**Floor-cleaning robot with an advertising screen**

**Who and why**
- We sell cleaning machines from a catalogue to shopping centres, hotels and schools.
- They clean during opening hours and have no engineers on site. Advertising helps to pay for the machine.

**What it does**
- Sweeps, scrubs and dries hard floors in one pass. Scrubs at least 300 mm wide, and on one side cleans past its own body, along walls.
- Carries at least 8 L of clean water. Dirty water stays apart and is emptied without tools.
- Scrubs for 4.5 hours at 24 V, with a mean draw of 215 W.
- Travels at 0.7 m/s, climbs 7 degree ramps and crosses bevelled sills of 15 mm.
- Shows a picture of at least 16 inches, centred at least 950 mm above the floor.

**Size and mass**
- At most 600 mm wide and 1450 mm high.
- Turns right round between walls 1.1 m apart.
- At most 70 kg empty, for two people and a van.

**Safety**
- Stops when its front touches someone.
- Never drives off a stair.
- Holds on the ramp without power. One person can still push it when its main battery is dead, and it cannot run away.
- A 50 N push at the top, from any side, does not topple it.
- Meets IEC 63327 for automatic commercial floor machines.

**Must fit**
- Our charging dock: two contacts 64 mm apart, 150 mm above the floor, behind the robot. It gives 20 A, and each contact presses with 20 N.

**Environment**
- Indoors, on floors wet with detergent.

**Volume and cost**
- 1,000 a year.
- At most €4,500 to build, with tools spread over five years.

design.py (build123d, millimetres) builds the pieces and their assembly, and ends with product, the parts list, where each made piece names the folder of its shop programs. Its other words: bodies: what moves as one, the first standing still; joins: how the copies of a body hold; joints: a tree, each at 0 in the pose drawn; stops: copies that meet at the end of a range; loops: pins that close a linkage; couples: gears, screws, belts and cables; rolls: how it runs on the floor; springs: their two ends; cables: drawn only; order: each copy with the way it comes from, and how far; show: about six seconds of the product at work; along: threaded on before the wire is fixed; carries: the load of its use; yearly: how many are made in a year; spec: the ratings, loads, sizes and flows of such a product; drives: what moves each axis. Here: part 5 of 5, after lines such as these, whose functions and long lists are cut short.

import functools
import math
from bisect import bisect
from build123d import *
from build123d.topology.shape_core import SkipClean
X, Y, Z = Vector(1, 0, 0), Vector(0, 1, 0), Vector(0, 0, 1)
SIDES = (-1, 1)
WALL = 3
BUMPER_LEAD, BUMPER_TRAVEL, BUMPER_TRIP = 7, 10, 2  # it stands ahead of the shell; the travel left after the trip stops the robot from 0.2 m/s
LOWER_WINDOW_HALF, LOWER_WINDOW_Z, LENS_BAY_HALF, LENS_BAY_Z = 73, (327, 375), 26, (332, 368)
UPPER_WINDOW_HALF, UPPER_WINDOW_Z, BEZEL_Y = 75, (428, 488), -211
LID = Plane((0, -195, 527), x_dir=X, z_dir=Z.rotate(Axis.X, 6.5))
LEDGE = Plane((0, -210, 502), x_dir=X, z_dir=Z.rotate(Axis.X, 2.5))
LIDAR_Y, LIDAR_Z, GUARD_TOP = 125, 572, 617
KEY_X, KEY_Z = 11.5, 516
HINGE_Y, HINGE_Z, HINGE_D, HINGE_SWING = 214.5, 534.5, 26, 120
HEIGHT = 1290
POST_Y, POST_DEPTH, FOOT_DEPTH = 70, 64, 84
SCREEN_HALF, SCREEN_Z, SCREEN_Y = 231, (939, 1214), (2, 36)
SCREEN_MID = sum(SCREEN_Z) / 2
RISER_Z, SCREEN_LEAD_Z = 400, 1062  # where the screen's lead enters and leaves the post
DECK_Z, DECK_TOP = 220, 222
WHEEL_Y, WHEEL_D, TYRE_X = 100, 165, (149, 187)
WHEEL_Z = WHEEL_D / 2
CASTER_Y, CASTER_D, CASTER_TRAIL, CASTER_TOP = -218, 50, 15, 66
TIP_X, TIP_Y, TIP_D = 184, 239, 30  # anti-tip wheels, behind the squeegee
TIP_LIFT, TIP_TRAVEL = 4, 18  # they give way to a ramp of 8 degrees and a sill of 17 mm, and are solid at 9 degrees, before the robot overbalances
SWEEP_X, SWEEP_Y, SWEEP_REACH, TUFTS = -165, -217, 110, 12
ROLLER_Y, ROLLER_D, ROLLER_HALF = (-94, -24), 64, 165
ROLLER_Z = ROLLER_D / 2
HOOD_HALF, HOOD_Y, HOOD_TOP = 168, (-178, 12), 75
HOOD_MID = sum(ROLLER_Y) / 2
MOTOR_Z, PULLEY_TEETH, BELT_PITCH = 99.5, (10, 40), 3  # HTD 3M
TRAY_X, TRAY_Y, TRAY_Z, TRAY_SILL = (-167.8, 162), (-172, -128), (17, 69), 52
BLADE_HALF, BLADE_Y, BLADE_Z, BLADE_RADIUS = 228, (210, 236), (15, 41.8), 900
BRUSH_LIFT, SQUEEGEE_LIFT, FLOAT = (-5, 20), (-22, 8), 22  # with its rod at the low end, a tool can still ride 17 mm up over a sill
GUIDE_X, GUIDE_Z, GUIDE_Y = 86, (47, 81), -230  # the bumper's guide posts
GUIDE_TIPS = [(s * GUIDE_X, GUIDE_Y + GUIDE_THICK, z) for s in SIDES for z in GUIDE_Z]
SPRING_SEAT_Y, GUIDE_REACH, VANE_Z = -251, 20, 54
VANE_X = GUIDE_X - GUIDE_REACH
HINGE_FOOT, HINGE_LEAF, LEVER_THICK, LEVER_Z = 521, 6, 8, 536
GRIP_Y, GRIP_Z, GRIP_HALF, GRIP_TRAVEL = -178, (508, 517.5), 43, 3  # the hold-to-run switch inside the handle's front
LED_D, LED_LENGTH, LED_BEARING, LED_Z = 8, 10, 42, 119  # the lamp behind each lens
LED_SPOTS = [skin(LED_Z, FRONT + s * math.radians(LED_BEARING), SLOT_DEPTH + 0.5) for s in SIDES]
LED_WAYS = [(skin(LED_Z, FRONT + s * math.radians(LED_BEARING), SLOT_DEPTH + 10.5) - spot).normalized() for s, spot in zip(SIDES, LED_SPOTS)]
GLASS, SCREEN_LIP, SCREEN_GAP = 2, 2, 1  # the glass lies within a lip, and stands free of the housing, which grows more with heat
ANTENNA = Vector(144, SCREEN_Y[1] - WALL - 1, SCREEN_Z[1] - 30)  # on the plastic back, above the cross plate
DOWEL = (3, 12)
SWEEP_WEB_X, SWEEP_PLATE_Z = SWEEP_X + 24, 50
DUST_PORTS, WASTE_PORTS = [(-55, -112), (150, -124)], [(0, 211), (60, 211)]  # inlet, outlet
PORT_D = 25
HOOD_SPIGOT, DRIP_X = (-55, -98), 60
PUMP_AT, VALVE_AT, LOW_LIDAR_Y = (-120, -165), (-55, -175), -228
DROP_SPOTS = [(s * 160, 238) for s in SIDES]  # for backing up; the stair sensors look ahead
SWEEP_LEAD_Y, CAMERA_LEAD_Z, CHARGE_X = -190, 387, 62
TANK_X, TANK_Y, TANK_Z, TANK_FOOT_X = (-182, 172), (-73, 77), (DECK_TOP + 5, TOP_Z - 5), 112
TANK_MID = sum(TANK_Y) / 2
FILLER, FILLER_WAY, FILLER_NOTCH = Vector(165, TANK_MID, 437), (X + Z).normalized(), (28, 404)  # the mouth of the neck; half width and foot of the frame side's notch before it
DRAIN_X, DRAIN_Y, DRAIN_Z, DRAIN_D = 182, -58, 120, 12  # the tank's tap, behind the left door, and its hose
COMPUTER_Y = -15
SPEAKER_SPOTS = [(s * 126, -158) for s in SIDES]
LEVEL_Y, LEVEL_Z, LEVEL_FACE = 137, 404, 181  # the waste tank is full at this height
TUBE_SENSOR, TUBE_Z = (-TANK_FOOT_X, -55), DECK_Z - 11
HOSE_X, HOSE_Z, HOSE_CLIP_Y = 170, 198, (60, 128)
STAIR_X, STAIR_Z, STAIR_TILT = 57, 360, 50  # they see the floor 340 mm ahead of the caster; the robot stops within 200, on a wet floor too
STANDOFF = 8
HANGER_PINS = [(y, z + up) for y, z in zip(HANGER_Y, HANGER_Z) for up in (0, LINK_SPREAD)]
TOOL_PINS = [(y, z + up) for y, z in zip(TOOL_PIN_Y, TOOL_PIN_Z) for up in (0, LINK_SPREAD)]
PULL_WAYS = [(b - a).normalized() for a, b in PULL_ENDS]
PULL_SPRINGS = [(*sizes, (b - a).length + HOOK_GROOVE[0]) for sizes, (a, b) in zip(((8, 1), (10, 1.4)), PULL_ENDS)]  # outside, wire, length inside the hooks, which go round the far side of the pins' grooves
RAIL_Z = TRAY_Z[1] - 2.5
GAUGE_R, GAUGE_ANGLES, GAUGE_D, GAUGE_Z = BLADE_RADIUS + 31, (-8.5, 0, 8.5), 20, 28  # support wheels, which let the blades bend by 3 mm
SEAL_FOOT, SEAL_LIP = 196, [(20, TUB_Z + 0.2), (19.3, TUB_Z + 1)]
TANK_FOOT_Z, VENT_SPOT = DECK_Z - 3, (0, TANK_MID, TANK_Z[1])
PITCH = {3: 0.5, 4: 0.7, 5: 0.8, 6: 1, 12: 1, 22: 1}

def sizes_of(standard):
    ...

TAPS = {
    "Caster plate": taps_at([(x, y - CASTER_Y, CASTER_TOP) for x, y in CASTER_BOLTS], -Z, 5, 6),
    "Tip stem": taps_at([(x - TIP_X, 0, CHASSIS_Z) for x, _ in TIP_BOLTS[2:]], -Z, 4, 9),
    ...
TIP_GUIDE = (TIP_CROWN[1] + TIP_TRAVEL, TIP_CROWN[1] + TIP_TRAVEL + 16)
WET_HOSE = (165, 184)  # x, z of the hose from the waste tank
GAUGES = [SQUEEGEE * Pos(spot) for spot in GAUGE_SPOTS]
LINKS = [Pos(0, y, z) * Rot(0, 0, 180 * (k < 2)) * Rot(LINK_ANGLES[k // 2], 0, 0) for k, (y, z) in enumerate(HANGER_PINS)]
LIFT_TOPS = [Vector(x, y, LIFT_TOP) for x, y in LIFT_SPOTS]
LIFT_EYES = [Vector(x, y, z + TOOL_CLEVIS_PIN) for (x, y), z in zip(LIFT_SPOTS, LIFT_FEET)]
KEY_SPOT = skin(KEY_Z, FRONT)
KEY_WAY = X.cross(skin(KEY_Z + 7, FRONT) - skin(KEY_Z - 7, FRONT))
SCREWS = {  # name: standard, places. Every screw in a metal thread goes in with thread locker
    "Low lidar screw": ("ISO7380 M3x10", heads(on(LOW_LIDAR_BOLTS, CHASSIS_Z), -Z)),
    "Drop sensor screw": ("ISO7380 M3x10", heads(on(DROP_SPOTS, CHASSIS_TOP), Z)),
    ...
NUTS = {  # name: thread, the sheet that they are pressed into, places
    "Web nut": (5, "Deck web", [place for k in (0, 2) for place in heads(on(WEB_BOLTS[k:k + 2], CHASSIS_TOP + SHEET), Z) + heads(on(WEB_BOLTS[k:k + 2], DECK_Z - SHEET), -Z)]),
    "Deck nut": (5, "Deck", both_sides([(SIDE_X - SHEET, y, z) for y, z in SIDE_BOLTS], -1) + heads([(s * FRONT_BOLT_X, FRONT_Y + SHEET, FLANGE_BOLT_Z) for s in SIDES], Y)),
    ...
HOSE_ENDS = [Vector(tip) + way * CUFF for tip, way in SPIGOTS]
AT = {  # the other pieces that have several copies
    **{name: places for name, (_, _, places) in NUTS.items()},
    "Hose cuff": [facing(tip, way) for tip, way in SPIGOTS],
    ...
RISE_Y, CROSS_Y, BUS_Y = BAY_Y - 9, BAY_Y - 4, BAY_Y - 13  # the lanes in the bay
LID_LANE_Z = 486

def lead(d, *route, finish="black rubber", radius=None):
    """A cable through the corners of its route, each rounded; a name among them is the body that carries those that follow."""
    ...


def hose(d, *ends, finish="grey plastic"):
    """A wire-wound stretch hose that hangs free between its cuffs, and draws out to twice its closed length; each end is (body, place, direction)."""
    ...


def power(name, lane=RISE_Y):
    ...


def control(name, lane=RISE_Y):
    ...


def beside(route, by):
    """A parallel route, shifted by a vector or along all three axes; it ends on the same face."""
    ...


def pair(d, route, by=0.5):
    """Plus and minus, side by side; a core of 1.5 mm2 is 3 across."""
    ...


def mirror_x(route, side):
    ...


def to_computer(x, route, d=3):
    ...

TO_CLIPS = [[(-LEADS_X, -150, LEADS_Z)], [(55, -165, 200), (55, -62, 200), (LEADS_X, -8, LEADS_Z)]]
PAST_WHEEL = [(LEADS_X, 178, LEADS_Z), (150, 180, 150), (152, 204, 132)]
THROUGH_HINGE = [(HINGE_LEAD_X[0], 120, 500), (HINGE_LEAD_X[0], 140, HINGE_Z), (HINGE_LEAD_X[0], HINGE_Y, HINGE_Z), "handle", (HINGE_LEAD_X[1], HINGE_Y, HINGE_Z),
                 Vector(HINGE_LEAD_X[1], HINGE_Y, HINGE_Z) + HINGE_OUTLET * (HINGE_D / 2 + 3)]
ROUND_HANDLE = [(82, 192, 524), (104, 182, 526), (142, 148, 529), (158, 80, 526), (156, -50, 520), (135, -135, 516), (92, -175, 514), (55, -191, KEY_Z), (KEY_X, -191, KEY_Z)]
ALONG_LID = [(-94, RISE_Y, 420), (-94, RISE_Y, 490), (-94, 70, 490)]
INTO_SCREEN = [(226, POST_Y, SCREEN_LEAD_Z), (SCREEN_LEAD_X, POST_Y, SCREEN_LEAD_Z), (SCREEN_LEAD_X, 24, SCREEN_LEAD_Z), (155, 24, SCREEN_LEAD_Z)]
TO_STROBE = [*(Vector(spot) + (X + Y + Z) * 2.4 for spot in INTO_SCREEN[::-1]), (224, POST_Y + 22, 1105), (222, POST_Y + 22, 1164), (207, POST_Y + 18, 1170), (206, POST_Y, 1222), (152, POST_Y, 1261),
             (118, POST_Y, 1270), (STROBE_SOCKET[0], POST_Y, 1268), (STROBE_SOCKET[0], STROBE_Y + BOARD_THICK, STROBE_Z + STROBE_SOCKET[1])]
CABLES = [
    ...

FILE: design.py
    *(lead(2, *control("bumper", lane), (-128, lane, 300), (-104, lane - 6, 236), (-104, lane - 6, 188), *([(88, lane - 6, 188)] if s > 0 else []),
           *mirror_x([(89, -196, 150), (89, -196, 64), (52, -205, 62), (51, GUIDE_Y - 6, 48), (VANE_X - 6, GUIDE_Y - 6, 48)], s), finish="grey rubber") for s, lane in zip(SIDES, (RISE_Y, BUS_Y))),
    *(lead(2, *control("drop", lane), (-132, lane, 300), (-108, lane - 6, 236), (-108, lane - 6, 192),
           *(Vector(spot) + Vector(-s, -3, -3.2) for spot in start + mirror_x([*PAST_WHEEL, (152, 204, 93)], s)), *mirror_x([(DROP_SPOTS[1][0], 212, 90), (DROP_SPOTS[1][0], DROP_SPOTS[1][1] - 9, 90)], s), finish="grey rubber")
      for s, lane, start in zip(SIDES, (RISE_Y, BUS_Y), TO_CLIPS)),
    *(lead(2, *control("stair", BUS_Y), (-100, BUS_Y, CAMERA_LEAD_Z), *mirror_x([(2.5, BUS_Y, CAMERA_LEAD_Z), (2.5, -234, CAMERA_LEAD_Z), (STAIR_X, -234, CAMERA_LEAD_Z), (STAIR_X, -234, STAIR_Z + 11)], s),
           finish="grey rubber") for s in SIDES),
    *(lead(2, *control("tanks"), (-91, RISE_Y, 405), *mirror_x([(84, RISE_Y, 428), (84, RISE_Y, 480), (84, 70, 480), (185, 141, 479), (185, 141, LEVEL_Z + 8)], s), finish="grey rubber") for s in SIDES),
    lead(2, *control("tanks", BUS_Y), (-88, BUS_Y, 300), (-88, BUS_Y, 214), (-88, TUBE_SENSOR[1], 214), (TUBE_SENSOR[0] + 8, TUBE_SENSOR[1], 214), finish="grey rubber"),
    *(lead(1.4, *beside([*control("lamps", BUS_Y), (s * 115, BUS_Y, 240), (s * 115, BUS_Y, 196), spot + way * 26 + Z * 40, spot + way * 26, spot + way * LED_LENGTH], by), finish=colour)
      for s, spot, way in zip(SIDES, LED_SPOTS, LED_WAYS) for by, colour in ((-0.5, "red rubber"), (0.5, "black rubber"))),
    lead(2, *control("lid"), *ALONG_LID, (-40, 125, HINGE_FOOT + 3), (-40, HINGE_Y - 38, HINGE_FOOT + 3), finish="grey rubber"),
    *(lead(1.5, *control("lid"), *beside(ALONG_LID, 2 * s), *mirror_x([*THROUGH_HINGE, *ROUND_HANDLE, (KEY_X, KEY_SPOT.Y, KEY_Z)], s),
           finish="grey rubber") for s in SIDES),
    to_computer(-48, [(0, LOW_LIDAR_Y + 19, 108), (0, -195, 108), (-22, -194, 200), (-22, -194, 226), (0, RISE_Y, 250), (0, RISE_Y, 372), (-70, RISE_Y, 425), (-70, RISE_Y, LID_LANE_Z)]),
    to_computer(48, [(0, -238, LENS_BAY_Z[1]), (0, -238, CAMERA_LEAD_Z), (0, -195, CAMERA_LEAD_Z), (72, RISE_Y, 425), (72, RISE_Y, LID_LANE_Z)]),
    to_computer(0, [(0, BEZEL_Y + 22.5, 480), (0, -160, 480)], 3.5),
    *(core for s in SIDES for core in pair(1.4, mirror_x([(32, COMPUTER_Y - 55, LID_LANE_Z), (32, -105, LID_LANE_Z), (50, SPEAKER_SPOTS[0][1], 478), (104, SPEAKER_SPOTS[0][1], 478)], s))),
    lead(3, LID.from_local_coords((16, 84, -8)), LID.from_local_coords((16, 84, -36)), (16, COMPUTER_Y - 55, 500)),
    lead(3, (0, LIDAR_Y, LIDAR_Z), (0, LIDAR_Y, 504), (0, COMPUTER_Y + 55, 504)),
    # arch
    lead(4, *power("arch", CROSS_Y), (150, CROSS_Y - 3, 385), (185, -176, 385), (184, -95, 385), (177, -60, 385), (177, POST_Y, RISER_Z), (226, POST_Y, RISER_Z), *INTO_SCREEN),
    *pair(1.4, TO_STROBE),
    lead(2, (62, 26, SCREEN_MID), (40, 26, SCREEN_MID), (40, SCREEN_Y[0] + GLASS + 11, SCREEN_MID)),
    lead(1.2, (ANTENNA.X, 22, SCREEN_MID + 40), (ANTENNA.X, 22, ANTENNA.Z), ANTENNA),
    # water: tank, pump, valve, drip channel; tank to drain tap
    lead(6, (-TANK_FOOT_X, TANK_MID - 15, TUBE_Z), (-TANK_FOOT_X, -100, TUBE_Z), (PUMP_AT[0] + 17, PUMP_AT[1] + 8, TUBE_Z), (PUMP_AT[0] + 17, PUMP_AT[1] + 8, 152), finish="blue plastic"),
    lead(6, (PUMP_AT[0] + 17, PUMP_AT[1] - 8, 152), (PUMP_AT[0] + 17, PUMP_AT[1] - 8, 176), (VALVE_AT[0] + 19, VALVE_AT[1], 176), (VALVE_AT[0] + 19, VALVE_AT[1], 132), finish="blue plastic"),
    lead(6, (VALVE_AT[0], VALVE_AT[1] + 20, 115), (VALVE_AT[0], -138, 115), (8, -120, 118), (11, -88, 132), (DRIP_X, HOOD_MID, 175), "head", (DRIP_X, HOOD_MID, HOOD_TOP + 13), finish="blue plastic"),
    lead(DRAIN_D, (TANK_FOOT_X, TANK_MID - 14, TANK_FOOT_Z - 9), (TANK_FOOT_X, DRAIN_Y, TANK_FOOT_Z - 9), (TANK_FOOT_X, DRAIN_Y, DRAIN_Z), (DRAIN_X - 22, DRAIN_Y, DRAIN_Z), finish="blue plastic"),
    # air: hood to dust box, squeegee to waste tank, waste tank to diverter
    hose(PORT_D, ("head", HOSE_ENDS[0], Z), ("frame", HOSE_ENDS[2], Z)),
    hose(PORT_D, ("squeegee", HOSE_ENDS[1], Z), ("frame", HOSE_ENDS[3], Z)),  # 90 mm long when closed; it works between 102 and 131
    lead(PORT_D, HOSE_ENDS[4], (HOSE_X, WASTE_PORTS[1][1], WET_HOSE[1] - 3), (HOSE_X, 143, HOSE_Z), (HOSE_X, 40, HOSE_Z), (WET_HOSE[0], -40, WET_HOSE[1] - 2), HOSE_ENDS[5], finish="grey plastic", radius=60),
]


# ================================================================ product

CHARCOAL, BLACK, SILVER, SMOKED, YELLOW = "#38383a plastic", "#1e1e20 plastic", "#9a9a9c paint", "#18181c plastic", "#c8c81e plastic"
STEEL = ("mild steel S235", "black paint")
ZINC = ("mild steel S235", "zinc steel")
MADE = {
    **dict.fromkeys(["Chassis", "Deck", "Deck web", "Front frame", "Frame side", "Top plate", "Bulkhead", "Rear plate", "Hinge stand", "Battery stop", "Caster bracket", "Sweep bracket", "Bumper bracket", "Upright"], STEEL),
    **dict.fromkeys(["Axle cap", "Tub rail", "Sweep coupling", "Deck clevis"], ZINC),
    **dict.fromkeys(["Link hanger", "Lift link", "Head bracket", "Squeegee bracket", "Tool clevis"], ("stainless steel 304", "stainless steel")),
    **dict.fromkeys(["Link pin", "Clevis pin", "Roller spindle"], ("stainless steel 303", "stainless steel")),
    **dict.fromkeys(["Bumper spring", "Brush spring", "Squeegee spring"], ("stainless steel 304", "stainless steel")),
    **dict.fromkeys(["Bay cover", "Cross plate"], ("aluminium 5052-H32", "aluminium")),
    **dict.fromkeys(["Axle block", "Wheel cover", "Spindle housing", "Arch spacer", "Bar plug"], ("aluminium 6061-T6", "aluminium")),
    **dict.fromkeys(["Front shell", "Front panel", "Shoulder", "Top panel", "Handle", "Left door", "Right door", "Left shell", "Right shell", "Rear shell", "Rear door", "Bumper"], ("ABS", CHARCOAL)),
    **dict.fromkeys(["Screen housing", "Belt cover", "Idler cap", "Squeegee holder"], ("ABS", BLACK)),
    **dict.fromkeys(["Post foot", "Post cover", "Bar front", "Bar rear", "Lidar pedestal"], ("ABS", SILVER)),
    **dict.fromkeys(["Slot window", "Lower window", "Upper bezel"], ("PC", SMOKED)),
    **dict.fromkeys(["Left strip", "Right strip"], ("PC", "#9aa0aa plastic")),
    **dict.fromkeys(["Left lamp", "Right lamp"], ("PC", "#707072 plastic")),
    **dict.fromkeys(["Left guard", "Right guard", "Tray"], ("PP", "#2e2e30 plastic")),
    **dict.fromkeys(["Waste tank", "Waste lid", "Dust box", "Dust lid"], ("PP-GF30", "#6a6e72 plastic")),
    **dict.fromkeys(["Waste gasket", "Dust gasket", "End block"], ("foam", "black foam")),  # closed-cell EPDM
    **dict.fromkeys(["Front blade", "Rear blade"], ("rubber NR", "#2a5484 rubber")),
    **dict.fromkeys(["Front skirt", "Rear skirt"], ("rubber NR", "black rubber")),
    **dict.fromkeys(["Drive plug", "Idler plug"], ("PVC", BLACK)),
    **dict.fromkeys(["Motor driver", "Controller", "Power board", "Strobe board"], ("FR4", "green")),
    "Rub strip": ("rubber EPDM", "#38383a rubber"), "Door tab": ("ABS", YELLOW), "Contact carrier": ("acetal (POM)", BLACK), "Port seal": ("rubber EPDM", "black rubber"), "Handle lever": ("structural steel S355", "zinc steel"),
    "Pod lens": ("PC", "#a8a8aa plastic"), "Lidar guard": ("aluminium 5052-H32", "#8c8e94 paint"), "Post": ("aluminium 6063-T6", SILVER),
    "Brush hood": ("aluminium 6063-T6", "black anodised aluminium"), "Drive plate": ("aluminium 5052-H32", "black anodised aluminium"), "Axle": ("steel C45", "zinc steel"),
    "Wheel drum": ("aluminium A380", "aluminium"), "Tyre": ("rubber NR", "black rubber"), "Roller core": ("PVC", BLACK), "Sweep hub": ("TPU", YELLOW), "Clean tank": ("HDPE", "#e4e6e4 plastic"),
}


def thread(male, d, start, end):
    return {"male": male, "d": d, "pitch": PITCH[d], "from": list(start), "to": list(end)}


def unit(name, material, finish, grams, *threads, **words):
    return {"bought": name, "material": material, "finish": finish, "grams": grams, **({"threads": list(threads)} if threads else {}), **words}


def units(name, **parts):
    """The parts of one bought unit; each is (material, finish, grams)."""
    return {part.replace("_", " "): unit(name, *sizes) for part, sizes in parts.items()}


BOUGHT = {
    **{name: {"bought": standard} for name, (standard, _) in SCREWS.items()},
    **{name: {"bought": standard} for name, standard in {
        "Standoff": f"STANDOFF M3x{STANDOFF}", "Axle dowel": f"ISO2338 {DOWEL[0]}x{DOWEL[1]}", **{name: f"CLINCH M{d}" for name, (d, _, _) in NUTS.items()}, "Insert": "INSERT M4x6", "Bumper washer": "ISO7089 M5", "Link clip": "DIN6799 5", "Clevis clip": "DIN6799 5",
        "Door magnet": "MAGNET 10x3", "Sweep magnet": "MAGNET 10x3", "Cover bearing inner": "BEARING 6003", "Cover bearing outer": "BEARING 6003",
        "Drum bearing inner": "BEARING 6002", "Drum bearing outer": "BEARING 6002"}.items()},
    **units("stainless sealed ball bearing S608-2RS, 8 x 22 x 7", Roller_bearing_inner=("stainless steel", "stainless steel", 4), Roller_bearing_outer=("stainless steel", "stainless steel", 8)),
    **units("frameless outer-rotor brushless motor 24 V 150 W, 6 N m, with Hall sensors", Stator=("steel", "copper", 1050), Magnet_ring=("steel", "steel", 360)),
    **units("magnetic ring encoder, 1024 counts", Encoder_ring=("rubber", BLACK, 8), Encoder_head=("FR4", "green plastic", 3)),
    **units("spring-applied brake 24 V 19 W, 12 N m, 93.5 x 19", Brake=("steel", "black paint", 720), Brake_disc=("steel", "steel", 90)),
    **units("swivel castor 50 mm with climbing rollers, 60 kg", Caster_plate=("steel", "zinc steel", 150), Caster_fork=("steel", "black paint", 130), Caster_wheel=("TPU", BLACK, 70)),
    **units("spring-loaded rigid castor 30 mm, 18 mm travel, 45 N preload, 60 N when solid", Tip_stem=("aluminium", "aluminium", 55), Tip_plunger=("stainless steel", "stainless steel", 55), Tip_wheel=("TPU", BLACK, 11)),
    **units("rigid castor 20 mm", Gauge_fork=("stainless steel", "stainless steel", 14), Gauge_wheel=("TPU", "grey plastic", 4)),
    **units("geared DC motor 24 V 15 W, 20:1, 270 rpm, IP65", Sweep_motor=("steel", "steel", 170), Sweep_shaft=("steel", "steel", 8)),
    **units("brushless motor 42 mm 24 V 50 W, 3000 rpm, with Hall sensors", Roller_motor=("steel", "black paint", 490), Motor_shaft=("steel", "steel", 9)),
    **units("self-locking screw actuator 24 V, 200 N, 25 mm stroke, with limit switches", Brush_actuator=("aluminium", "aluminium", 150), Brush_rod=("steel", "steel", 55)),
    **units("self-locking screw actuator 24 V, 200 N, 30 mm stroke, with limit switches", Squeegee_actuator=("aluminium", "aluminium", 180), Squeegee_rod=("steel", "steel", 55)),
    **units("locking hinge 40 N m with friction brake and release button, left hand", Left_hinge_base=("steel", "black paint", 115), Left_hinge_arm=("steel", "black paint", 115)),
    **units("locking hinge 40 N m with friction brake, release button and position switch, right hand", Right_hinge_base=("steel", "black paint", 120), Right_hinge_arm=("steel", "black paint", 115)),
    **units("hold-to-run bar switch 24 V 5 A, spring return, one make contact", Grip_switch=("PA6", BLACK, 14), Grip_bar=("PA6", BLACK, 6)),
    "Stop button": unit("emergency stop button 22 mm, two break contacts", "PC", "#d01c18 plastic", 40, thread(True, 22, (0, 0, 0), (0, 0, -14))),
    "Power button": unit("push button 22 mm", "PC", "#48484a plastic", 20, thread(True, 22, (0, 0, 0), (0, 0, -14))),
    "Button nut": unit("ring nut M22 x 1", "PA6", BLACK, 2, thread(False, 22, (0, 0, -WALL), (0, 0, -WALL - 4))),
    "Release socket": unit("panel socket 24 V 3 A, M12 x 1, with rubber cap", "PA6", BLACK, 6, thread(True, 12, (0, 0, 0), (0, 0, -12))),
    "Socket nut": unit("ring nut M12 x 1", "PA6", BLACK, 1, thread(False, 12, (0, 0, -WALL), (0, 0, -WALL - 3))),
    "Stop collar": unit("legend collar 22 x 46", "PC", "#f0dc50 plastic", 2),
    "Key": unit("self-adhesive membrane key 20 x 14", "PET", BLACK, 1),
    "Touch panel": unit("7 inch touch panel 1024 x 600, 5 V 3 W", "glass", "#5c5c60 glass", 210),
    "Top lidar": unit("360 degree lidar, USB 5 V 3 W", "PC", SMOKED, 120),
    "Low lidar": unit("lidar 5 V 1.5 W", "PC", SMOKED, 50),
    "Upper camera": unit("twin depth camera with colour camera, USB 5 V 4 W", "aluminium", "#2a2a2e paint", 170),
    "Lower camera": unit("depth camera, USB 5 V 2 W", "aluminium", "#2a2a2e paint", 90),
    "Drop sensor": unit("infrared distance sensor 5 V", "ABS", BLACK, 5),
    "Stair sensor": unit("time-of-flight sensor 5 V, 8 x 8 zones over 45 degrees, with switching output", "ABS", BLACK, 6),
    "Level sensor": unit("flat capacitive level sensor 5 V, senses water through the wall", "ABS", BLACK, 6),
    "Tank switch": unit("flat reflective optical sensor 5 V", "ABS", BLACK, 6),
    "Tube sensor": unit("optical liquid sensor 5 V for 6 mm tube", "PC", BLACK, 4),
    "Lamp LED": unit("LED indicator 8 mm, 24 V 0.5 W", "PC", "white plastic", 2),
    "Bumper switch": unit("slotted optical switch 5 V", "PC", BLACK, 2),
    "Speaker": unit("boxed loudspeaker 4 ohm 3 W", "ABS", BLACK, 25),
    "Computer": unit("fanless navigation computer 24 V 25 W with Wi-Fi, CAN and audio amplifier", "aluminium", "black anodised aluminium", 750),
    "Battery": unit("LiFePO4 battery 25.6 V 40 Ah with protection board, thermistor, charge gauge on CAN, 40 A fuse, remote switch input and a charge port that is dead off the dock", "ABS", "#24487c plastic", 9000),
    "Release battery": unit("LiFePO4 buffer battery 25.6 V 0.6 Ah with charger for two 24 V inputs, each behind a diode, protection board, thermistor and a 3 A fuse in its switched output", "ABS", "#24487c plastic", 260),
    "Battery pad": unit("self-adhesive rubber strip 20 x 5", "rubber EPDM", "black rubber", 20),
    "Battery foam": unit("self-adhesive foam strip 20 x 10", "foam", "black foam", 4),
    "Tank pad": unit("self-adhesive foam strip 20 x 7", "foam", "black foam", 3),
    "Edge trim": unit("oval cable grommet 108 x 20", "rubber EPDM", "black rubber", 2),
    "Charging contact": unit("charging contact block 30 A", "copper", "brass", 45),
    **{f"{place} grommet": unit(f"cable grommet {size}", "rubber EPDM", "black rubber", 1)
       for place, size in (("Chassis", "16 x 5"), ("Riser", "14 x 3"), ("Camera", "10 x 2"), ("Exhaust", "35 x 6"), ("Post", "14 x 17"), ("Screen", "14 x 6"))},
    "Lip seal": unit("shaft seal 17 x 28 x 5", "rubber NBR", "black rubber", 4),
    "Spindle seal": unit("shaft seal 10 x 17 x 3", "rubber NBR", "black rubber", 1),
    "Idler seal": unit("shaft seal 12 x 22 x 4", "rubber NBR", "black rubber", 2),
    "Idler sleeve": unit("ground spacer sleeve 8 x 12 x 5", "stainless steel", "stainless steel", 2.5),
    "Hose clip": unit("push-mount hose clip 25 mm", "PA6", BLACK, 2),
    "Lead clip": unit("push-mount cable clip 12 mm", "PA6", BLACK, 1),
    "Blower sleeve": unit("hose sleeve 33 x 21", "rubber EPDM", "black rubber", 10),
    "Tuft": unit("nylon bristle tuft", "PA6", BLACK, 0.4, flexible=True),
    "Bristles": unit("nylon bristle sleeve 64 x 330", "PA6", "#141414 plastic", 130),
    "Motor pulley": unit("flanged timing pulley HTD 3M, 10 teeth, D bore 5", "aluminium", "aluminium", 3),
    "Roller pulley": unit("timing pulley HTD 3M, 40 teeth, bore 8", "aluminium", "aluminium", 32),
    "Belt": unit("timing belt HTD 213-3M-9", "rubber CR", "black rubber", 5),
    "Idler pin": unit("half-length grooved pin ISO 8745 8 x 26", "stainless steel", "stainless steel", 10),
    "Link bush": unit("flanged polymer bush 6 x 8 x 4", "acetal (POM)", "grey plastic", 0.3),
    "Hood spigot": unit("hose spigot 25 mm", "ABS", BLACK, 5),
    "Water nipple": unit("push-in fitting M5 with sealing ring, for 6 mm tube", "brass", "brass", 5, thread(True, 5, (0, 0, 0), (0, 0, -5))),
    "Blower": unit("brushless bypass blower 24 V 200 W with driver and tangential outlet, on rubber mounts", "aluminium", "aluminium", 950),
    "Diverter": unit("three-way air diverter valve 24 V 3 W, 25 mm", "PP", BLACK, 220),
    "Elbow": unit("hose elbow 25 mm", "PP", BLACK, 14),
    "Pump": unit("diaphragm pump 24 V 5 W, 200 mL/min", "PP", BLACK, 130),
    "Water valve": unit("solenoid water valve 24 V 3 W with strainer", "PP", BLACK, 70),
    "Tank outlet": unit("snap-in tank elbow for 6 mm tube", "rubber EPDM", "black rubber", 2),
    "Tank drain": unit("snap-in tank elbow for 12 mm hose", "rubber EPDM", "black rubber", 4),
    "Drain tap": unit("ball tap with foot and two tails for 12 mm hose", "PP", "white plastic", 16),
    "Filler": unit("push-on tank cap 45 mm", "rubber EPDM", "blue rubber", 16),
    "Tank vent": unit("snap-in membrane vent 8 mm", "rubber EPDM", "black rubber", 1),
    "Hose cuff": unit("hose cuff 25 mm", "rubber EPDM", "grey rubber", 6),
    "Deflector": unit("push-on deflector cap 25 mm", "PP", "white plastic", 12),
    "Float valve": unit("ball float shut-off with cage, 25 mm", "PP", "white plastic", 22),
    "Filter": unit("HEPA filter cartridge 44 x 170", "PP", "white plastic", 45),
    "Dust bag": unit("nonwoven top-fill dust bag with collar and inner sleeve", "fabric", "white fabric", 45),
    "Screen glass": unit("toughened printed cover glass 456 x 269 x 2, with ground edges and anti-splinter film", "glass", "#2c2c2e paint", 615),
    "Glass foam": unit("self-adhesive foam tape 5 x 1.5", "foam", "black foam", 2),
    "Display": unit("18.5 inch LCD panel 12 V 15 W in a steel back frame", "steel", "steel", 1300),
    "Media player": unit("media player 12 V 6 W with Wi-Fi", "aluminium", "aluminium", 140),
    "Antenna": unit("self-adhesive 2.4 and 5 GHz antenna 44 x 12, with a coaxial lead and U.FL plug for the media player", "FR4", "black plastic", 2),
}
for name, taps in TAPS.items():
    BOUGHT[name]["threads"] = [thread(False, d, mouth, mouth + way * depth) for mouth, way, d, depth in taps]


def some(name, *numbers):
    return [f"{name}-{n}" for n in numbers]


def every(name):
    return some(name, *range(1, len(SCREWS[name][1] if name in SCREWS else AT[name]) + 1))


def nth(n, *names):
    return [f"{name}-{n}" for name in names]


def share(name, n, each):
    """The n-th set of so many copies."""
    return some(name, *range((n - 1) * each + 1, n * each + 1))


def bearing(name, n):
    return nth(n, name + " inner", name + " outer")


def joined(how, copies, to):
    return [[copy, to, how] for copy in ([copies] if isinstance(copies, str) else copies)]


def put(copies, way=None, travel=40, path=None):
    step = {"put": [copies] if isinstance(copies, str) else copies}
    return {**step, "path": path} if path else {**step, "from": list(Vector(way)), "travel": travel} if way is not None else step


def drive(name, copies=None):
    """Steps that turn in the screws of a name, each along its own axis."""
    standard, places = SCREWS[name]
    ways = {}
    for copy in copies or every(name):
        ways.setdefault(tuple(round(v, 3) + 0 for v in Plane(places[int(copy.rpartition("-")[2]) - 1]).z_dir), []).append(copy)
    return [put(group, way, sizes_of(standard)[2] + 4) for way, group in ways.items()]


def clinch(name, copies, away):
    """Steps that bring nuts in under a flange from the side, and press them home."""
    return [put(copy, path=[list(Plane(AT[name][int(copy.rpartition("-")[2]) - 1]).z_dir * 3), list(away)]) for copy in copies]


def aside(name, steps, way=None, travel=40, path=None):
    return [{"group": name, "steps": steps}, put("@" + name, way, travel, path)]


def hinge(name, on_body, moves, at, axis, **words):
    return {"name": name, "type": "hinge", "on": on_body, "moves": moves, "at": list(Vector(at)), "axis": list(axis), **words}


def slide(name, on_body, moves, at, axis, travel, **words):
    return {"name": name, "type": "slide", "on": on_body, "moves": moves, "at": list(Vector(at)), "axis": list(axis), "range": list(travel), **words}


HANDS = {1: ("right", -1), 2: ("left", 1)}
ENDS = {1: "front", 2: "rear"}
TOOLS = {1: ("brush", "head"), 2: ("squeegee", "squeegee")}

BODIES = {
    "frame": ["Chassis-1"],
    **{f"{hand} wheel": nth(n, "Wheel drum", "Wheel cover", "Tyre", "Magnet ring", "Cover bearing outer", "Drum bearing outer", "Lip seal", "Encoder ring", "Brake disc")
       + share("Wheel screw", n, 6) + share("Disc screw", n, 3) for n, (hand, _) in HANDS.items()},
    "caster fork": ["Caster fork-1"], "caster wheel": ["Caster wheel-1"],
    **{f"{hand} tip {part}": nth(n, f"Tip {part}") for n, (hand, _) in HANDS.items() for part in ("plunger", "wheel")},
    "side brush": nth(1, "Sweep shaft", "Sweep coupling", "Coupling set screw", "Sweep hub", "Sweep magnet") + every("Tuft"),
    "head": nth(1, "Brush hood", "Drive plate", "Belt cover", "Idler cap", "Head bracket", "Hood spigot", "Hose cuff", "Water nipple", "Rear skirt", "Tool clevis") + every("Belt cover nut")
    + [copy for n in ENDS for copy in nth(n, "Roller motor", "Belt", "Spindle housing", "Spindle seal", "Idler pin", "Idler sleeve")] + some("Roller bearing outer", 1, 2, 3, 4) + some("Roller bearing inner", 5, 6)
    + some("Link pin", 5, 6) + share("Link clip", 3, 4)
    + [copy for name in ("Head bracket screw", "Head clevis screw", "Channel plug", "Drive plate screw", "Housing screw", "Roller motor screw", "Belt cover screw", "Idler cap screw") for copy in every(name)],
    **{f"{end} roller": nth(n, "Roller spindle", "Roller pulley", "Pulley set screw", "Roller core", "Bristles", "Drive plug", "Idler plug", "Idler seal") + share("Roller bearing inner", n, 2) + nth(4 + n, "Roller bearing outer")
       for n, end in ENDS.items()},
    **{f"{end} rotor": nth(n, "Motor shaft", "Motor pulley") for n, end in ENDS.items()},
    "tray": ["Tray-1", "Front skirt-1"],
    "squeegee": nth(1, "Squeegee bracket", "Squeegee holder", "Front blade", "Rear blade") + ["Tool clevis-2"] + some("Link pin", 7, 8) + share("Link clip", 4, 4)
    + some("Gauge fork", 1, 2, 3) + every("Gauge screw") + every("Holder screw") + some("End block", 1, 2) + ["Hose cuff-2"],
    **{f"gauge wheel {n}": nth(n, "Gauge wheel") for n in (1, 2, 3)},
    **{f"{tool} {which} link": nth(2 * n - 1 + k, "Lift link") + share("Link bush", 2 * n - 1 + k, 4) for n, (tool, _) in TOOLS.items() for k, which in enumerate(("lower", "upper"))},
    **{f"{tool} {part}": [f"{tool.capitalize()} {part}-1"] for tool, _ in TOOLS.values() for part in ("actuator", "rod")},
    **{f"{tool} eye pin": nth(2 + n, "Clevis pin") + share("Clevis clip", 2 + n, 2) for n, (tool, _) in TOOLS.items()},
    "bumper": ["Bumper-1", "Rub strip-1"] + every("Bumper screw") + every("Bumper washer"),
    "handle": nth(1, "Handle", "Left hinge arm", "Right hinge arm", "Grip switch") + some("Key", 1, 2) + some("Handle lever", 1, 2) + every("Handle screw") + every("Lever screw") + every("Grip screw"),
    "grip bar": ["Grip bar-1"],
    **{f"{hand} door": nth(1, f"{hand.capitalize()} door", f"{hand.capitalize()} strip") + nth(n, "Door tab") + share("Door magnet", n, 3) for n, (hand, _) in HANDS.items()},
    "rear door": ["Rear door-1"] + every("Door magnet")[6:],
    "waste tank": nth(1, "Waste tank", "Waste lid", "Waste gasket", "Float valve", "Deflector"),
    "dust box": nth(1, "Dust box", "Dust lid", "Dust gasket", "Dust bag", "Filter"),
}

JOINS = [
    *joined("press", every("Standoff"), "Front frame-1"), *joined("press", every("Insert"), "Screen housing-1"),
    *([nut, f"{sheet}-{2 * k // len(places) + 1 if sheet in ('Deck web', 'Frame side', 'Deck clevis') else 1}", "press"] for name, (_, sheet, places) in NUTS.items() for k, nut in enumerate(every(name))),
    *joined("press", every("Axle dowel") + ["Exhaust grommet-1"], "Chassis-1"), *joined("snap", every("Hose clip"), "Deck-1"), *joined("glue", every("Lamp LED"), "Slot window-1"),
    *(join for n in HANDS for join in joined("snap", share("Lead clip", n, 2), f"Deck web-{n}")), ["Blower sleeve-1", "Blower-1", "press"], ["Blower sleeve-1", "Diverter-1", "press"],
    ["Front skirt-1", "Tray-1", "press"], ["Rear skirt-1", "Brush hood-1", "glue"],
    ["Camera grommet-1", "Front frame-1", "press"], *joined("press", every("Chassis grommet"), "Chassis-1"), *joined("press", some("Edge trim", 1, 2), "Deck-1"),
    ["Riser grommet-1", "Frame side-2", "press"], ["Riser grommet-2", "Upright-2", "press"], *joined("press", nth(1, "Post grommet", "Screen grommet"), "Cross plate-1"),
    *joined("press", every("Port seal"), "Deck-1"), ["Elbow-1", "Port seal-4", "press"], *joined("press", nth(1, "Tank outlet", "Tank drain", "Filler", "Tank vent"), "Clean tank-1"),
    *([cuff, spigot, "press"] for cuff, spigot in zip(every("Hose cuff"), ("Hood spigot-1", "Squeegee holder-1", "Port seal-1", "Port seal-3", "Elbow-1", "Diverter-1"))),
    *joined("glue", some("Battery pad", 1, 2), "Chassis-1"), *joined("glue", some("Tank pad", 1, 2) + some("Battery foam", 1, 2), "Deck-1"), *joined("glue", some("Tank pad", 3, 4), "Top plate-1"),
    *joined("glue", nth(1, "Left lamp", "Right lamp"), "Slot window-1"), ["Lower window-1", "Front panel-1", "glue"], ["Upper bezel-1", "Shoulder-1", "glue"],
    ["Touch panel-1", "Top panel-1", "glue"], *joined("glue", some("Key", 1, 2), "Handle-1"), ["Pod lens-1", "Bar front-1", "glue"], ["Rub strip-1", "Bumper-1", "glue"],

    ["Antenna-1", "Screen housing-1", "glue"],
    ["Glass foam-1", "Screen housing-1", "glue"], ["Screen glass-1", "Display-1", "glue"],  # acrylic foam tape all round the display's steel frame
    *(join for n, (hand, _) in HANDS.items() for join in joined("glue", BODIES[f"{hand} door"][1:], f"{hand.capitalize()} door-1")), *joined("glue", BODIES["rear door"][1:], "Rear door-1"),
    *(join for n in HANDS for join in (
        *joined("press", nth(n, "Stator", "Cover bearing inner", "Drum bearing inner"), f"Axle-{n}"), [f"Encoder head-{n}", f"Stator-{n}", "glue"],
        *joined("press", nth(n, "Cover bearing outer", "Lip seal"), f"Wheel cover-{n}"), [f"Encoder ring-{n}", f"Wheel cover-{n}", "glue"],
        [f"Drum bearing outer-{n}", f"Wheel drum-{n}", "press"], *joined("glue", nth(n, "Magnet ring", "Tyre"), f"Wheel drum-{n}"))),
    *(join for n in ENDS for join in (
        *joined("press", share("Roller bearing outer", n, 2), f"Spindle housing-{n}"), *joined("press", share("Roller bearing inner", n, 2), f"Roller spindle-{n}"),
        *joined("glue", nth(n, "Drive plug", "Idler plug"), f"Roller core-{n}"), [f"Bristles-{n}", f"Roller core-{n}", "glue"], [f"Roller bearing outer-{4 + n}", f"Idler plug-{n}", "glue"],
        [f"Spindle seal-{n}", f"Spindle housing-{n}", "press"], [f"Idler seal-{n}", f"Idler plug-{n}", "press"],
        [f"Idler pin-{n}", "Idler cap-1", "press"], [f"Motor pulley-{n}", f"Motor shaft-{n}", "glue"])),  # the shaft's flat drives the pulley; retaining compound keeps it on
    *(join for n in range(1, 5) for join in joined("press", share("Link bush", n, 4), f"Lift link-{n}")),
    ["Hood spigot-1", "Brush hood-1", "glue"], *joined("press", nth(1, "Front blade", "Rear blade"), "Squeegee holder-1"), *joined("glue", some("End block", 1, 2), "Squeegee holder-1"),
    ["Tool clevis-2", "Squeegee bracket-1", "weld"],  # two TIG plug welds through the clevis's holes
    *joined("press", every("Tuft"), "Sweep hub-1"),  # a wire staple, driven in with each tuft, anchors it
    ["Sweep magnet-1", "Sweep hub-1", "glue"], ["Sweep magnet-1", "Sweep coupling-1", "magnet"],
    *joined("press", nth(1, "Float valve", "Deflector"), "Waste tank-1"), *joined("press", nth(1, "Dust bag", "Filter"), "Dust box-1"),  # on the standpipes' tapers, under the lids
    ["Waste gasket-1", "Waste lid-1", "press"], ["Waste gasket-1", "Waste tank-1", "rests"], ["Dust gasket-1", "Dust lid-1", "press"], ["Dust gasket-1", "Dust box-1", "rests"],
]

JOINTS = [
    *(hinge(f"{hand} wheel", "frame", f"{hand} wheel", (s * sum(TYRE_X) / 2, WHEEL_Y, WHEEL_Z), X) for hand, s in HANDS.values()),
    hinge("caster swivel", "frame", "caster fork", (0, CASTER_Y, 55), Z), hinge("caster wheel", "caster fork", "caster wheel", (0, CASTER_Y + CASTER_TRAIL, CASTER_D / 2), X),
    *(joint for hand, s in HANDS.values() for joint in (
        slide(f"{hand} tip spring", "frame", f"{hand} tip plunger", (s * TIP_X, TIP_Y, sum(TIP_GUIDE) / 2), Z, (0, TIP_TRAVEL)),
        hinge(f"{hand} tip wheel", f"{hand} tip plunger", f"{hand} tip wheel", (s * TIP_X, TIP_Y, TIP_D / 2 + TIP_LIFT), X))),
    hinge("side brush", "frame", "side brush", (SWEEP_X, SWEEP_Y, SWEEP_PLATE_Z + 6), Z),
    *(joint for n, (tool, body) in TOOLS.items() for joint in (
        hinge(f"{tool} actuator", "frame", f"{tool} actuator", LIFT_TOPS[n - 1], X),
        slide(f"{tool} lift", f"{tool} actuator", f"{tool} rod", LIFT_EYES[n - 1] + Z * 48, Z, (BRUSH_LIFT, SQUEEGEE_LIFT)[n - 1], after={f"{tool} float.slide": 0}),
        hinge(f"{tool} lower link", "frame", f"{tool} lower link", (0, *HANGER_PINS[2 * n - 2]), X),
        hinge(f"{tool} upper link", "frame", f"{tool} upper link", (0, *HANGER_PINS[2 * n - 1]), X),
        hinge(f"{tool} pin", f"{tool} upper link", body, (0, *TOOL_PINS[2 * n - 1]), X),
        slide(f"{tool} float", body, f"{tool} eye pin", LIFT_EYES[n - 1], -Z, (0, FLOAT), type="turn-slide", about=list(X), holds_by="load",  # the floor pushes the tool up its slots
              after={f"{tool} lift": (BRUSH_LIFT, SQUEEGEE_LIFT)[n - 1][0]}))),
    *(joint for end, y in zip(ENDS.values(), ROLLER_Y) for joint in (
        hinge(f"{end} roller", "head", f"{end} roller", (7 - HOOD_HALF, y, ROLLER_Z), X), hinge(f"{end} rotor", "head", f"{end} rotor", (10 - HOOD_HALF, y, MOTOR_Z), X))),
    *(hinge(f"gauge wheel {n}", "squeegee", f"gauge wheel {n}", place.position + Z * GAUGE_Z, X) for n, place in enumerate(GAUGES, 1)),
    slide("bumper", "frame", "bumper", (0, GUIDE_Y, sum(GUIDE_Z) / 2), Y, (0, BUMPER_TRAVEL)),
    hinge("handle", "frame", "handle", (0, HINGE_Y, HINGE_Z), -X, range=[0, HINGE_SWING], holds_by=["Left hinge base-1", "Left hinge arm-1"]),  # both hinges brake it, and lock it upright
    slide("grip", "handle", "grip bar", (0, GRIP_Y, GRIP_Z[0] + 2), Z, (0, GRIP_TRAVEL), after={"handle": HINGE_SWING}),
    *(slide(f"{hand} door", "frame", f"{hand} door", (s * 200, -80, 250), X * s, (0, 450), loose=True) for hand, s in HANDS.values()),
    slide("rear door", "frame", "rear door", (0, 250, 340), Y, (0, 240), loose=True),
    slide("tray", "head", "tray", (0, sum(TRAY_Y) / 2, RAIL_Z), X, (0, 400), comes_out=True),
    slide("waste tank", "frame", "waste tank", (0, 160, DECK_TOP), Y, (0, 190), comes_out=True),
    slide("dust box", "frame", "dust box", (0, -124, DECK_TOP), -X, (0, 400), comes_out=True),
]


def wheel_steps(n):
    out = X * HANDS[n][1]
    return aside(f"wheel {n}", [
        put(f"Axle-{n}"),
        *aside(f"stator {n}", [put(f"Stator-{n}"), put(nth(n, "Brake", "Brake disc"), out), *drive("Brake screw", share("Brake screw", n, 3)), put(f"Encoder head-{n}", -out)], out),
        *aside(f"cover {n}", [put(f"Wheel cover-{n}"), put(bearing("Cover bearing", n), out), put(f"Lip seal-{n}", -out), put(f"Encoder ring-{n}", out)], -out, 80),
        *aside(f"drum {n}", [put(f"Wheel drum-{n}"), put(bearing("Drum bearing", n), -out), put(f"Magnet ring-{n}", -out), put(f"Tyre-{n}", out, 50)], out, 50),
        *drive("Wheel screw", share("Wheel screw", n, 6)), *drive("Disc screw", share("Disc screw", n, 3)), put(f"Axle block-{n}", Z)], -Z, 170) + [put(f"Axle cap-{n}", -Z, 80), *drive("Axle bolt", share("Axle bolt", n, 4))]


def pin_steps(kind, n, way=1):
    """A pin goes in from the side, and its two clips from behind."""
    return [put(f"{kind} pin-{n}", X * way, 125 if kind == "Link" else 33), put(share(f"{kind} clip", n, 2), Y, 9)]


def lift_steps(n, way, travel):
    """An actuator is pinned to its deck clevis on the bench, and then to its tool."""
    tool = TOOLS[n][0].capitalize()
    return aside(f"lift {n}", [put(f"Deck clevis-{n}"), put(share("Clevis nut", n, 2), -Z, 30), put(nth(1, f"{tool} actuator", f"{tool} rod"), -Z), *pin_steps("Clevis", n, -1)], way, travel) + pin_steps("Clevis", 2 + n, -1)


def link_steps(n, way):
    return aside(f"link {n}", [put(f"Lift link-{n}"), put(share("Link bush", n, 4)[::2], X * way, 10), put(share("Link bush", n, 4)[1::2], -X * way, 10)], Plane(LINKS[n - 1]).y_dir, 60) + pin_steps("Link", n)


HEAD_STEPS = [
    put("Brush hood-1"), *drive("Channel plug"), put("Rear skirt-1", -Z), put(nth(1, "Hood spigot", "Water nipple", "Tool clevis"), Z), put("Hose cuff-1", Z), *drive("Head clevis screw"), put("Head bracket-1", Y), *drive("Head bracket screw"),
    *aside("drive plate", [put("Drive plate-1"), put(every("Belt cover nut"), X, 10)], -X), *drive("Drive plate screw"),
    *(step for n in ENDS for step in (
        *aside(f"spindle {n}", [put(f"Spindle housing-{n}"), put(bearing("Roller bearing", 2 * n), -X), put(bearing("Roller bearing", 2 * n - 1), -X), put(f"Spindle seal-{n}", X), put(f"Roller spindle-{n}", X, 50)], X, 360),
        *drive("Housing screw", share("Housing screw", n, 3)), put(f"Roller pulley-{n}", -X), *drive("Pulley set screw", nth(n, "Pulley set screw")),
        put(nth(n, "Roller motor", "Motor shaft"), X, 30), *drive("Roller motor screw", share("Roller motor screw", n, 4)), *aside(f"belt {n}", [put(f"Motor pulley-{n}"), put(f"Belt-{n}", path=[[0, 0, 25], [-25, 0, 0]])], -X),
        *aside(f"roller {n}", [put(f"Roller core-{n}"), put(f"Drive plug-{n}", -X), put(f"Idler plug-{n}", X), put(bearing("Roller bearing", 4 + n), X), put(f"Idler seal-{n}", X), put(f"Idler sleeve-{n}", X), put(f"Bristles-{n}", X, 340)], X, 345))),
    put("Belt cover-1", -X), *drive("Belt cover screw"), *aside("idler", [put("Idler cap-1"), put(some("Idler pin", 1, 2), -X)], X), *drive("Idler cap screw")]
SQUEEGEE_STEPS = [
    put("Squeegee holder-1"), put(nth(1, "Front blade", "Rear blade"), -Z), put(some("End block", 1, 2), -Z), *(put(nth(n, "Gauge fork", "Gauge wheel"), -Z) for n in (1, 2, 3)), *drive("Gauge screw"),
    *aside("squeegee bracket", [put("Squeegee bracket-1"), put("Tool clevis-2", Z)], Z), *drive("Holder screw"), put("Hose cuff-2", Z)]
LID_STEPS = [
    put("Shoulder-1"), put("Upper bezel-1", -Y), put("Upper camera-1", Y), *drive("Upper camera screw"),
    put("Release socket-1", LEDGE.z_dir), put("Socket nut-1", -LEDGE.z_dir),
    *aside("handle", [put("Handle-1"), put(some("Key", 1, 2), KEY_WAY), put(some("Handle lever", 1, 2), -Z), *drive("Handle screw"), put(nth(1, "Grip switch", "Grip bar"), -Z), *drive("Grip screw"),
                      *(put(nth(1, f"{hand} hinge base", f"{hand} hinge arm"), -Z) for hand in ("Left", "Right")), *drive("Lever screw")], Z, 60),
    *aside("hinge stand", [put("Hinge stand-1"), put(every("Stand nut"), Z, 10)], -Z, 60), *drive("Hinge screw"),
    *aside("top panel", [put("Top panel-1"), put(nth(1, "Touch panel", "Stop collar", "Power button"), LID.z_dir), put("Stop button-1", LID.z_dir, 50), put(some("Button nut", 1, 2), -LID.z_dir),
                         *aside("lidar", [put("Lidar pedestal-1"), put("Top lidar-1", Z), *drive("Top lidar screw")], Z), put("Lidar guard-1", Z, 50), *drive("Lidar guard screw")], Z, 80),
    *drive("Top panel screw")]
ARCH_STEPS = [
    put("Cross plate-1"),
    *(step for n, (_, s) in HANDS.items() for step in aside(f"post {n}", [
        put(f"Post-{n}"), put(nth(n, "Upright", "Bar plug"), X * s), *drive("Post screw", share("Post screw", n, 3)), *drive("Plug screw", share("Plug screw", n, 2)),
        put(f"Post cover-{n}", X * s), *drive("Post cover screw", share("Post cover screw", n, 4))], X * s)),
    *drive("Cross plate screw"), put("Riser grommet-2", -X), put("Post grommet-1", -X),
    *aside("bar front", [put("Bar front-1"), put("Pod lens-1", -Y), put("Strobe board-1", Y), *drive("Strobe screw")], -Y), put("Bar rear-1", Y), *drive("Leg screw"), *drive("Top bar screw"),
    *aside("screen", [put("Screen housing-1"), put(every("Insert"), Y), put(["Media player-1", "Antenna-1", "Glass foam-1"], -Y), *drive("Player screw")], -Y), *drive("Screen screw"), put("Screen grommet-1", Y, 60),
    *aside("display", [put("Screen glass-1"), put("Display-1", Y)], -Y), *drive("Display screw")]  # last, when the player's leads are plugged in

ORDER = [
    put("Chassis-1"), put(every("Axle dowel"), -Z, 15), put(every("Chassis grommet") + ["Exhaust grommet-1"], Z), put(nth(1, "Low lidar", "Pump", "Water valve") + some("Battery pad", 1, 2), Z),
    *aside("blower", [put("Diverter-1"), put("Hose cuff-6", Y), put("Blower sleeve-1", -X), put("Blower-1", -X)], Z, 120),
    *drive("Low lidar screw"), *drive("Valve screw"), *drive("Unit screw"), put(some("Drop sensor", 1, 2), -Z), *drive("Drop sensor screw"),
    *aside("caster", [put("Caster bracket-1"), put(nth(1, "Caster plate", "Caster fork", "Caster wheel"), -Z), *drive("Caster screw")], -Z), *drive("Caster bracket screw"),
    *aside("sweep drive", [put("Sweep bracket-1"), put(nth(1, "Sweep motor", "Sweep shaft"), Z, 70), *drive("Sweep motor screw"), put("Sweep coupling-1", -Z), *drive("Coupling set screw")], -Z),
    *drive("Sweep bracket screw"),
    *(step for n in HANDS for step in aside(f"bumper guide {n}", [put(f"Bumper bracket-{n}"), put(f"Bumper switch-{n}", -Y), *drive("Switch screw", nth(n, "Switch screw"))], -Z)), *drive("Bumper bracket screw"),
    *aside("bumper", [put("Bumper-1"), put("Rub strip-1", -Y), put(every("Bumper spring"), Y)], -Y, 60), put(every("Bumper washer"), Y, 20), *drive("Bumper screw"),
    *aside("tools", [put("Link hanger-1"), put(every("Hanger nut"), -Z, 70), *(step for n in (1, 2, 3, 4) for step in link_steps(n, 1 if n < 3 else -1)),
                     *aside("brush head", HEAD_STEPS, -Y), *pin_steps("Link", 5), *pin_steps("Link", 6), *aside("squeegee", SQUEEGEE_STEPS, Y), *pin_steps("Link", 7), *pin_steps("Link", 8),
                     *(put(nth(n, "Brush spring", "Squeegee spring"), X * s, 20) for n, (_, s) in HANDS.items())], -Z, 130), *drive("Hanger screw"),
    *wheel_steps(1), *wheel_steps(2), *(put(nth(n, "Tip stem", "Tip plunger", "Tip wheel"), -Z, 110) for n in HANDS), *drive("Tip screw"),
    *(step for n, (_, s) in HANDS.items() for step in aside(f"web {n}", [put(f"Deck web-{n}"), *clinch("Web nut", share("Web nut", n, 4), -X * s * 25), put(share("Lead clip", n, 2), X * s, 10)], Z, 80)),
    *drive("Web foot screw"), put(some("Battery stop", 1, 2), Z), *drive("Battery stop screw", some("Battery stop screw", 1, 2)), *lift_steps(1, Z, 60), put("Drain tap-1", Z), *drive("Tap screw"),
    *aside("deck", [put("Deck-1"), *clinch("Deck nut", every("Deck nut"), -Z * 30), put(every("Bay nut"), -Z, 10),
                    put(some("Port seal", 1, 2) + some("Edge trim", 1, 2) + some("Tank pad", 1, 2) + some("Tub rail", 1, 2, 3, 4), Z), *drive("Rail screw"),
                    put(["Hose cuff-3", "Tube sensor-1"] + every("Hose clip") + some("Battery foam", 1, 2), -Z), *drive("Tube sensor screw")], Z, 170),
    *drive("Deck screw", some("Deck screw", 1, 2, 3, 4)), *drive("Deck clevis screw", share("Deck clevis screw", 1, 2)),
    # the battery goes in under the deck, and all that stands behind it follows; it comes out in the reverse order
    put("Battery-1", Y, 260), put(some("Battery stop", 3, 4), Y), *drive("Battery stop screw", some("Battery stop screw", 3, 4)), put(some("Port seal", 3, 4), Z),
    *aside("elbow", [put("Elbow-1"), put("Hose cuff-5", X, 20)], path=[[0, 0, -14], [0, 80, 0]]), put("Hose cuff-4", path=[[0, 0, -14], [0, 80, 0]]),
    *lift_steps(2, Y, 70), *drive("Deck clevis screw", share("Deck clevis screw", 2, 2)),
    *aside("rear plate", [put("Rear plate-1"), put(every("Rear tab nut"), -Z, 10), put(every("Rear shell nut"), -Y, 10),
                          *aside("contacts", [put("Contact carrier-1"), put(some("Charging contact", 1, 2), Y), *drive("Contact screw")], Y), *drive("Carrier screw")], Y),
    put(every("Rear foot screw"), path=[[0, 0, 70], [0, 60, 0]]), *drive("Deck screw", some("Deck screw", 5, 6)),
    *aside("front frame", [put("Front frame-1"), *clinch("Foot nut", every("Foot nut"), Y * 20), put(every("Standoff"), -Y, 15), put("Camera grommet-1", Y),
                           put(["Lower camera-1"] + some("Stair sensor", 1, 2), -Y), *drive("Lower camera screw"), *drive("Stair sensor screw")], path=[[0, 0, 8], [0, -80, 0]]),
    *drive("Front foot screw"), *drive("Front frame screw"),
    *aside("slot window", [put("Slot window-1"), put(nth(1, "Left lamp", "Right lamp"), -Y), *(put(copy, way, 10) for copy, way in zip(every("Lamp LED"), LED_WAYS))], path=[[0, 0, 35], [0, -80, 0]]), *drive("Slot window screw"),
    put("Front shell-1", -Y, 100), *drive("Front shell screw"), *aside("front panel", [put("Front panel-1"), put("Lower window-1", -Y)], -Y), *drive("Front panel screw"),
    put(every("Motor driver") + nth(1, "Controller", "Power board"), Y, 60), *drive("Board screw"), put("Bay cover-1", path=[[0, 0, 5], [0, 60, 0]]), *drive("Bay cover screw"),
    *aside("clean tank", [put("Clean tank-1"), put(nth(1, "Tank outlet", "Tank drain"), -Z), put("Filler-1", FILLER_WAY), put("Tank vent-1", Z)], Z, 200),
    *aside("bulkhead", [put("Bulkhead-1"), *clinch("Bulkhead nut", every("Bulkhead nut"), Y * 20)], Z, 240),
    *(step for n, (_, s) in HANDS.items() for step in aside(f"frame side {n}", [
        put(f"Frame side-{n}"), put(share("Side shell nut", n, 4) + ["Riser grommet-1"] * (s > 0), -X * s, 10), put(share("Arch spacer", n, 4), X * s), *drive("Spacer screw", share("Spacer screw", n, 4)),
        put("Level sensor-1" if s > 0 else "Tank switch-1", -X * s), *drive("Level sensor screw", share("Level sensor screw", n, 2))], X * s)),
    *drive("Frame side screw"),
    # the lid is screwed to the top plate on the bench; the computer's plugs are reached through the plate's opening
    *aside("top plate", [put("Top plate-1"), *clinch("Top plate nut", every("Top plate nut"), -Z * 30), put(nth(1, "Computer", "Release battery") + some("Speaker", 1, 2), Z), *drive("Computer screw"), *drive("Release battery screw"), *drive("Speaker screw"),
                         put(some("Tank pad", 3, 4), -Z), *aside("lid", LID_STEPS, Z, 130), *drive("Shoulder screw"), *drive("Stand screw")], Z, 130), *drive("Top plate screw"),
    put("Rear shell-1", Y, 80), *drive("Rear shell screw"), put("Right shell-1", -X), put("Left shell-1", X), *drive("Side shell screw"),
    put("Right guard-1", -X, 200), put("Left guard-1", X, 200), *drive("Guard screw"),
    *aside("arch", ARCH_STEPS, Z, 480), *drive("Anchor bolt"), put("Post foot-1", -X), put("Post foot-2", X), *drive("Post foot screw"),
    *aside("side brush", [put("Sweep hub-1"), put("Sweep magnet-1", Z), *(put(copy, Plane(place).z_dir, 20) for copy, place in zip(every("Tuft"), AT["Tuft"]))], -Z),
    *aside("tray", [put("Tray-1"), put("Front skirt-1", -Z)], X, 400),
    *aside("waste tank", [put("Waste tank-1"), put(nth(1, "Float valve", "Deflector"), Z, 70), *aside("waste lid", [put("Waste lid-1"), put("Waste gasket-1", -Z)], Z)], Y, 190),
    *aside("dust box", [put("Dust box-1"), put(nth(1, "Dust bag", "Filter"), Z, 210), *aside("dust lid", [put("Dust lid-1"), put("Dust gasket-1", -Z)], Z)], -X, 400),
    *(step for hand, s in HANDS.values() for door, strip_, tab, *magnets in [BODIES[f"{hand} door"]] for step in aside(f"{hand} door", [put(door), put([strip_, tab], X * s), put(magnets, -X * s)], X * s, 60)),
    *aside("rear door", [put("Rear door-1"), put(BODIES["rear door"][1:], -Y)], Y, 90),
]


def lifts(brush, squeegee):
    """The rods' places; what they go further than the floor lets the tools, the slots take up."""
    return {"brush lift": brush, "brush float.slide": max(-brush, 0), "squeegee lift": squeegee, "squeegee float.slide": max(-BLADE_Z[0] - squeegee, 0)}


product = {
    "name": "Cleaning and advertising robot",
    "yearly": 1000,
    "pieces": {**{name: {"folder": name.lower().replace(" ", "_"), "material": material, "finish": finish} for name, (material, finish) in MADE.items()}, **BOUGHT},
    "bodies": BODIES,
    "joins": JOINS,
    "joints": JOINTS,
    "loops": [loop for n, (tool, body) in TOOLS.items() for loop in ({"between": [f"{tool} lower link", body], "at": [0, *TOOL_PINS[2 * n - 2]], "axis": list(X)},
                                                                      {"between": [f"{tool} rod", f"{tool} eye pin"], "at": list(LIFT_EYES[n - 1]), "axis": list(X)})],
    "couples": [{"follows": f"{end} rotor", "drive": f"{end} roller", "between": nth(n, "Motor pulley", "Roller pulley"), "belt": f"Belt-{n}"} for n, end in ENDS.items()],
    "stops": [{"joint": "bumper", "at": 0, "between": ["Bumper washer-1", "Bumper bracket-1"]}, {"joint": "bumper", "at": BUMPER_TRAVEL, "between": ["Bumper-1", "Bumper bracket-1"]},
              *({"joint": f"{hand} tip spring", "at": at, "between": nth(n, "Tip plunger", "Tip stem")} for n, (hand, _) in HANDS.items() for at in (0, TIP_TRAVEL)),
              *({"joint": f"{tool} float.slide", "at": at, "between": [f"Clevis pin-{2 + n}", f"Tool clevis-{n}"]} for n, (tool, _) in TOOLS.items() for at in (0, FLOAT)),
              *({"joint": "grip", "at": at, "between": ["Grip bar-1", "Grip switch-1"]} for at in (0, GRIP_TRAVEL)),
              *({"joint": "handle", "at": at, "between": ["Left hinge arm-1", "Left hinge base-1"]} for at in (0, HINGE_SWING))],
    "springs": [*({"copy": copy, "from": ["bumper", [x, SPRING_SEAT_Y, z]], "to": ["frame", [x, GUIDE_Y, z]]} for copy, (x, _, z) in zip(every("Bumper spring"), GUIDE_TIPS)),
                *({"copy": copy, "from": ["frame", list(place.position)], "to": [body, list(place.position + PULL_WAYS[n - 1] * PULL_SPRINGS[n - 1][2])]}
                  for n, (tool, body) in TOOLS.items() for name in [f"{tool.capitalize()} spring"] for copy, place in zip(every(name), AT[name]))],
    "drives": [*({"joint": f"{hand} wheel", "by": nth(n, "Stator", "Magnet ring"), "rated": 6, "peak": 12, "speed": 560, "brake": True} for n, (hand, _) in HANDS.items()),
               *({"joint": f"{end} roller", "by": nth(n, "Roller motor", "Motor shaft"), "rated": 0.6, "peak": 1.5, "speed": 4500, "brake": False} for n, end in ENDS.items()),
               {"joint": "side brush", "by": ["Sweep motor-1", "Sweep shaft-1"], "rated": 0.5, "peak": 0.8, "speed": 1620, "brake": False},
               *({"joint": f"{tool} lift", "by": nth(1, f"{tool.capitalize()} actuator", f"{tool.capitalize()} rod"), "rated": 200, "peak": 300, "speed": 10, "brake": True}
                 for tool, _ in TOOLS.values())],
    "rolls": {"along": [0, -1, 0], "wheels": [["right wheel", "Tyre-1"], ["left wheel", "Tyre-2"], ["caster wheel", "Caster wheel-1"]]},
    "carries": [{"on": ["Clean tank-1"], "newtons": 115}, {"on": ["Waste tank-1"], "newtons": 105}],
    "cables": CABLES,
    "order": ORDER,
    "show": [{"move": {**lifts(0, -BLADE_Z[0]), "side brush": 720, "front roller": 720, "rear roller": -720}, "seconds": 1.2},
             {"move": {**lifts(BRUSH_LIFT[0], SQUEEGEE_LIFT[0]), "roll": 600, "side brush": 2160, "front roller": 2520, "rear roller": -2520}, "seconds": 2.5, "steady": True},
             {"move": lifts(BRUSH_LIFT[1], SQUEEGEE_LIFT[1]), "seconds": 1.5},
             {"move": {**lifts(BRUSH_LIFT[1], SQUEEGEE_LIFT[1]), "handle": HINGE_SWING}, "seconds": 1},
             {"move": {**lifts(BRUSH_LIFT[1], SQUEEGEE_LIFT[1]), "handle": HINGE_SWING, "grip": GRIP_TRAVEL}, "seconds": 0.3}],
    "spec": {"size": [None, 540, HEIGHT], "grams": 61000, "volts": 24, "watts": 215, "run_hours": 4.5,  # 95 % of 1024 Wh; at full suction it runs for 2.8 hours
             # the mean while scrubbing: blower 65 W, rollers 55, wheels 25, computer 25, sensors 13.5, screen 21, brakes held off 4.5, pump and valve 5.5
             "flows": [{"of": "air", "bar": 0.1, "in": [*WASTE_PORTS[0], SEAL_FOOT + 4], "out": [WASTE_PORTS[1][0] + 28, WASTE_PORTS[1][1], WET_HOSE[1] - 3], "bore": 16}]},
}
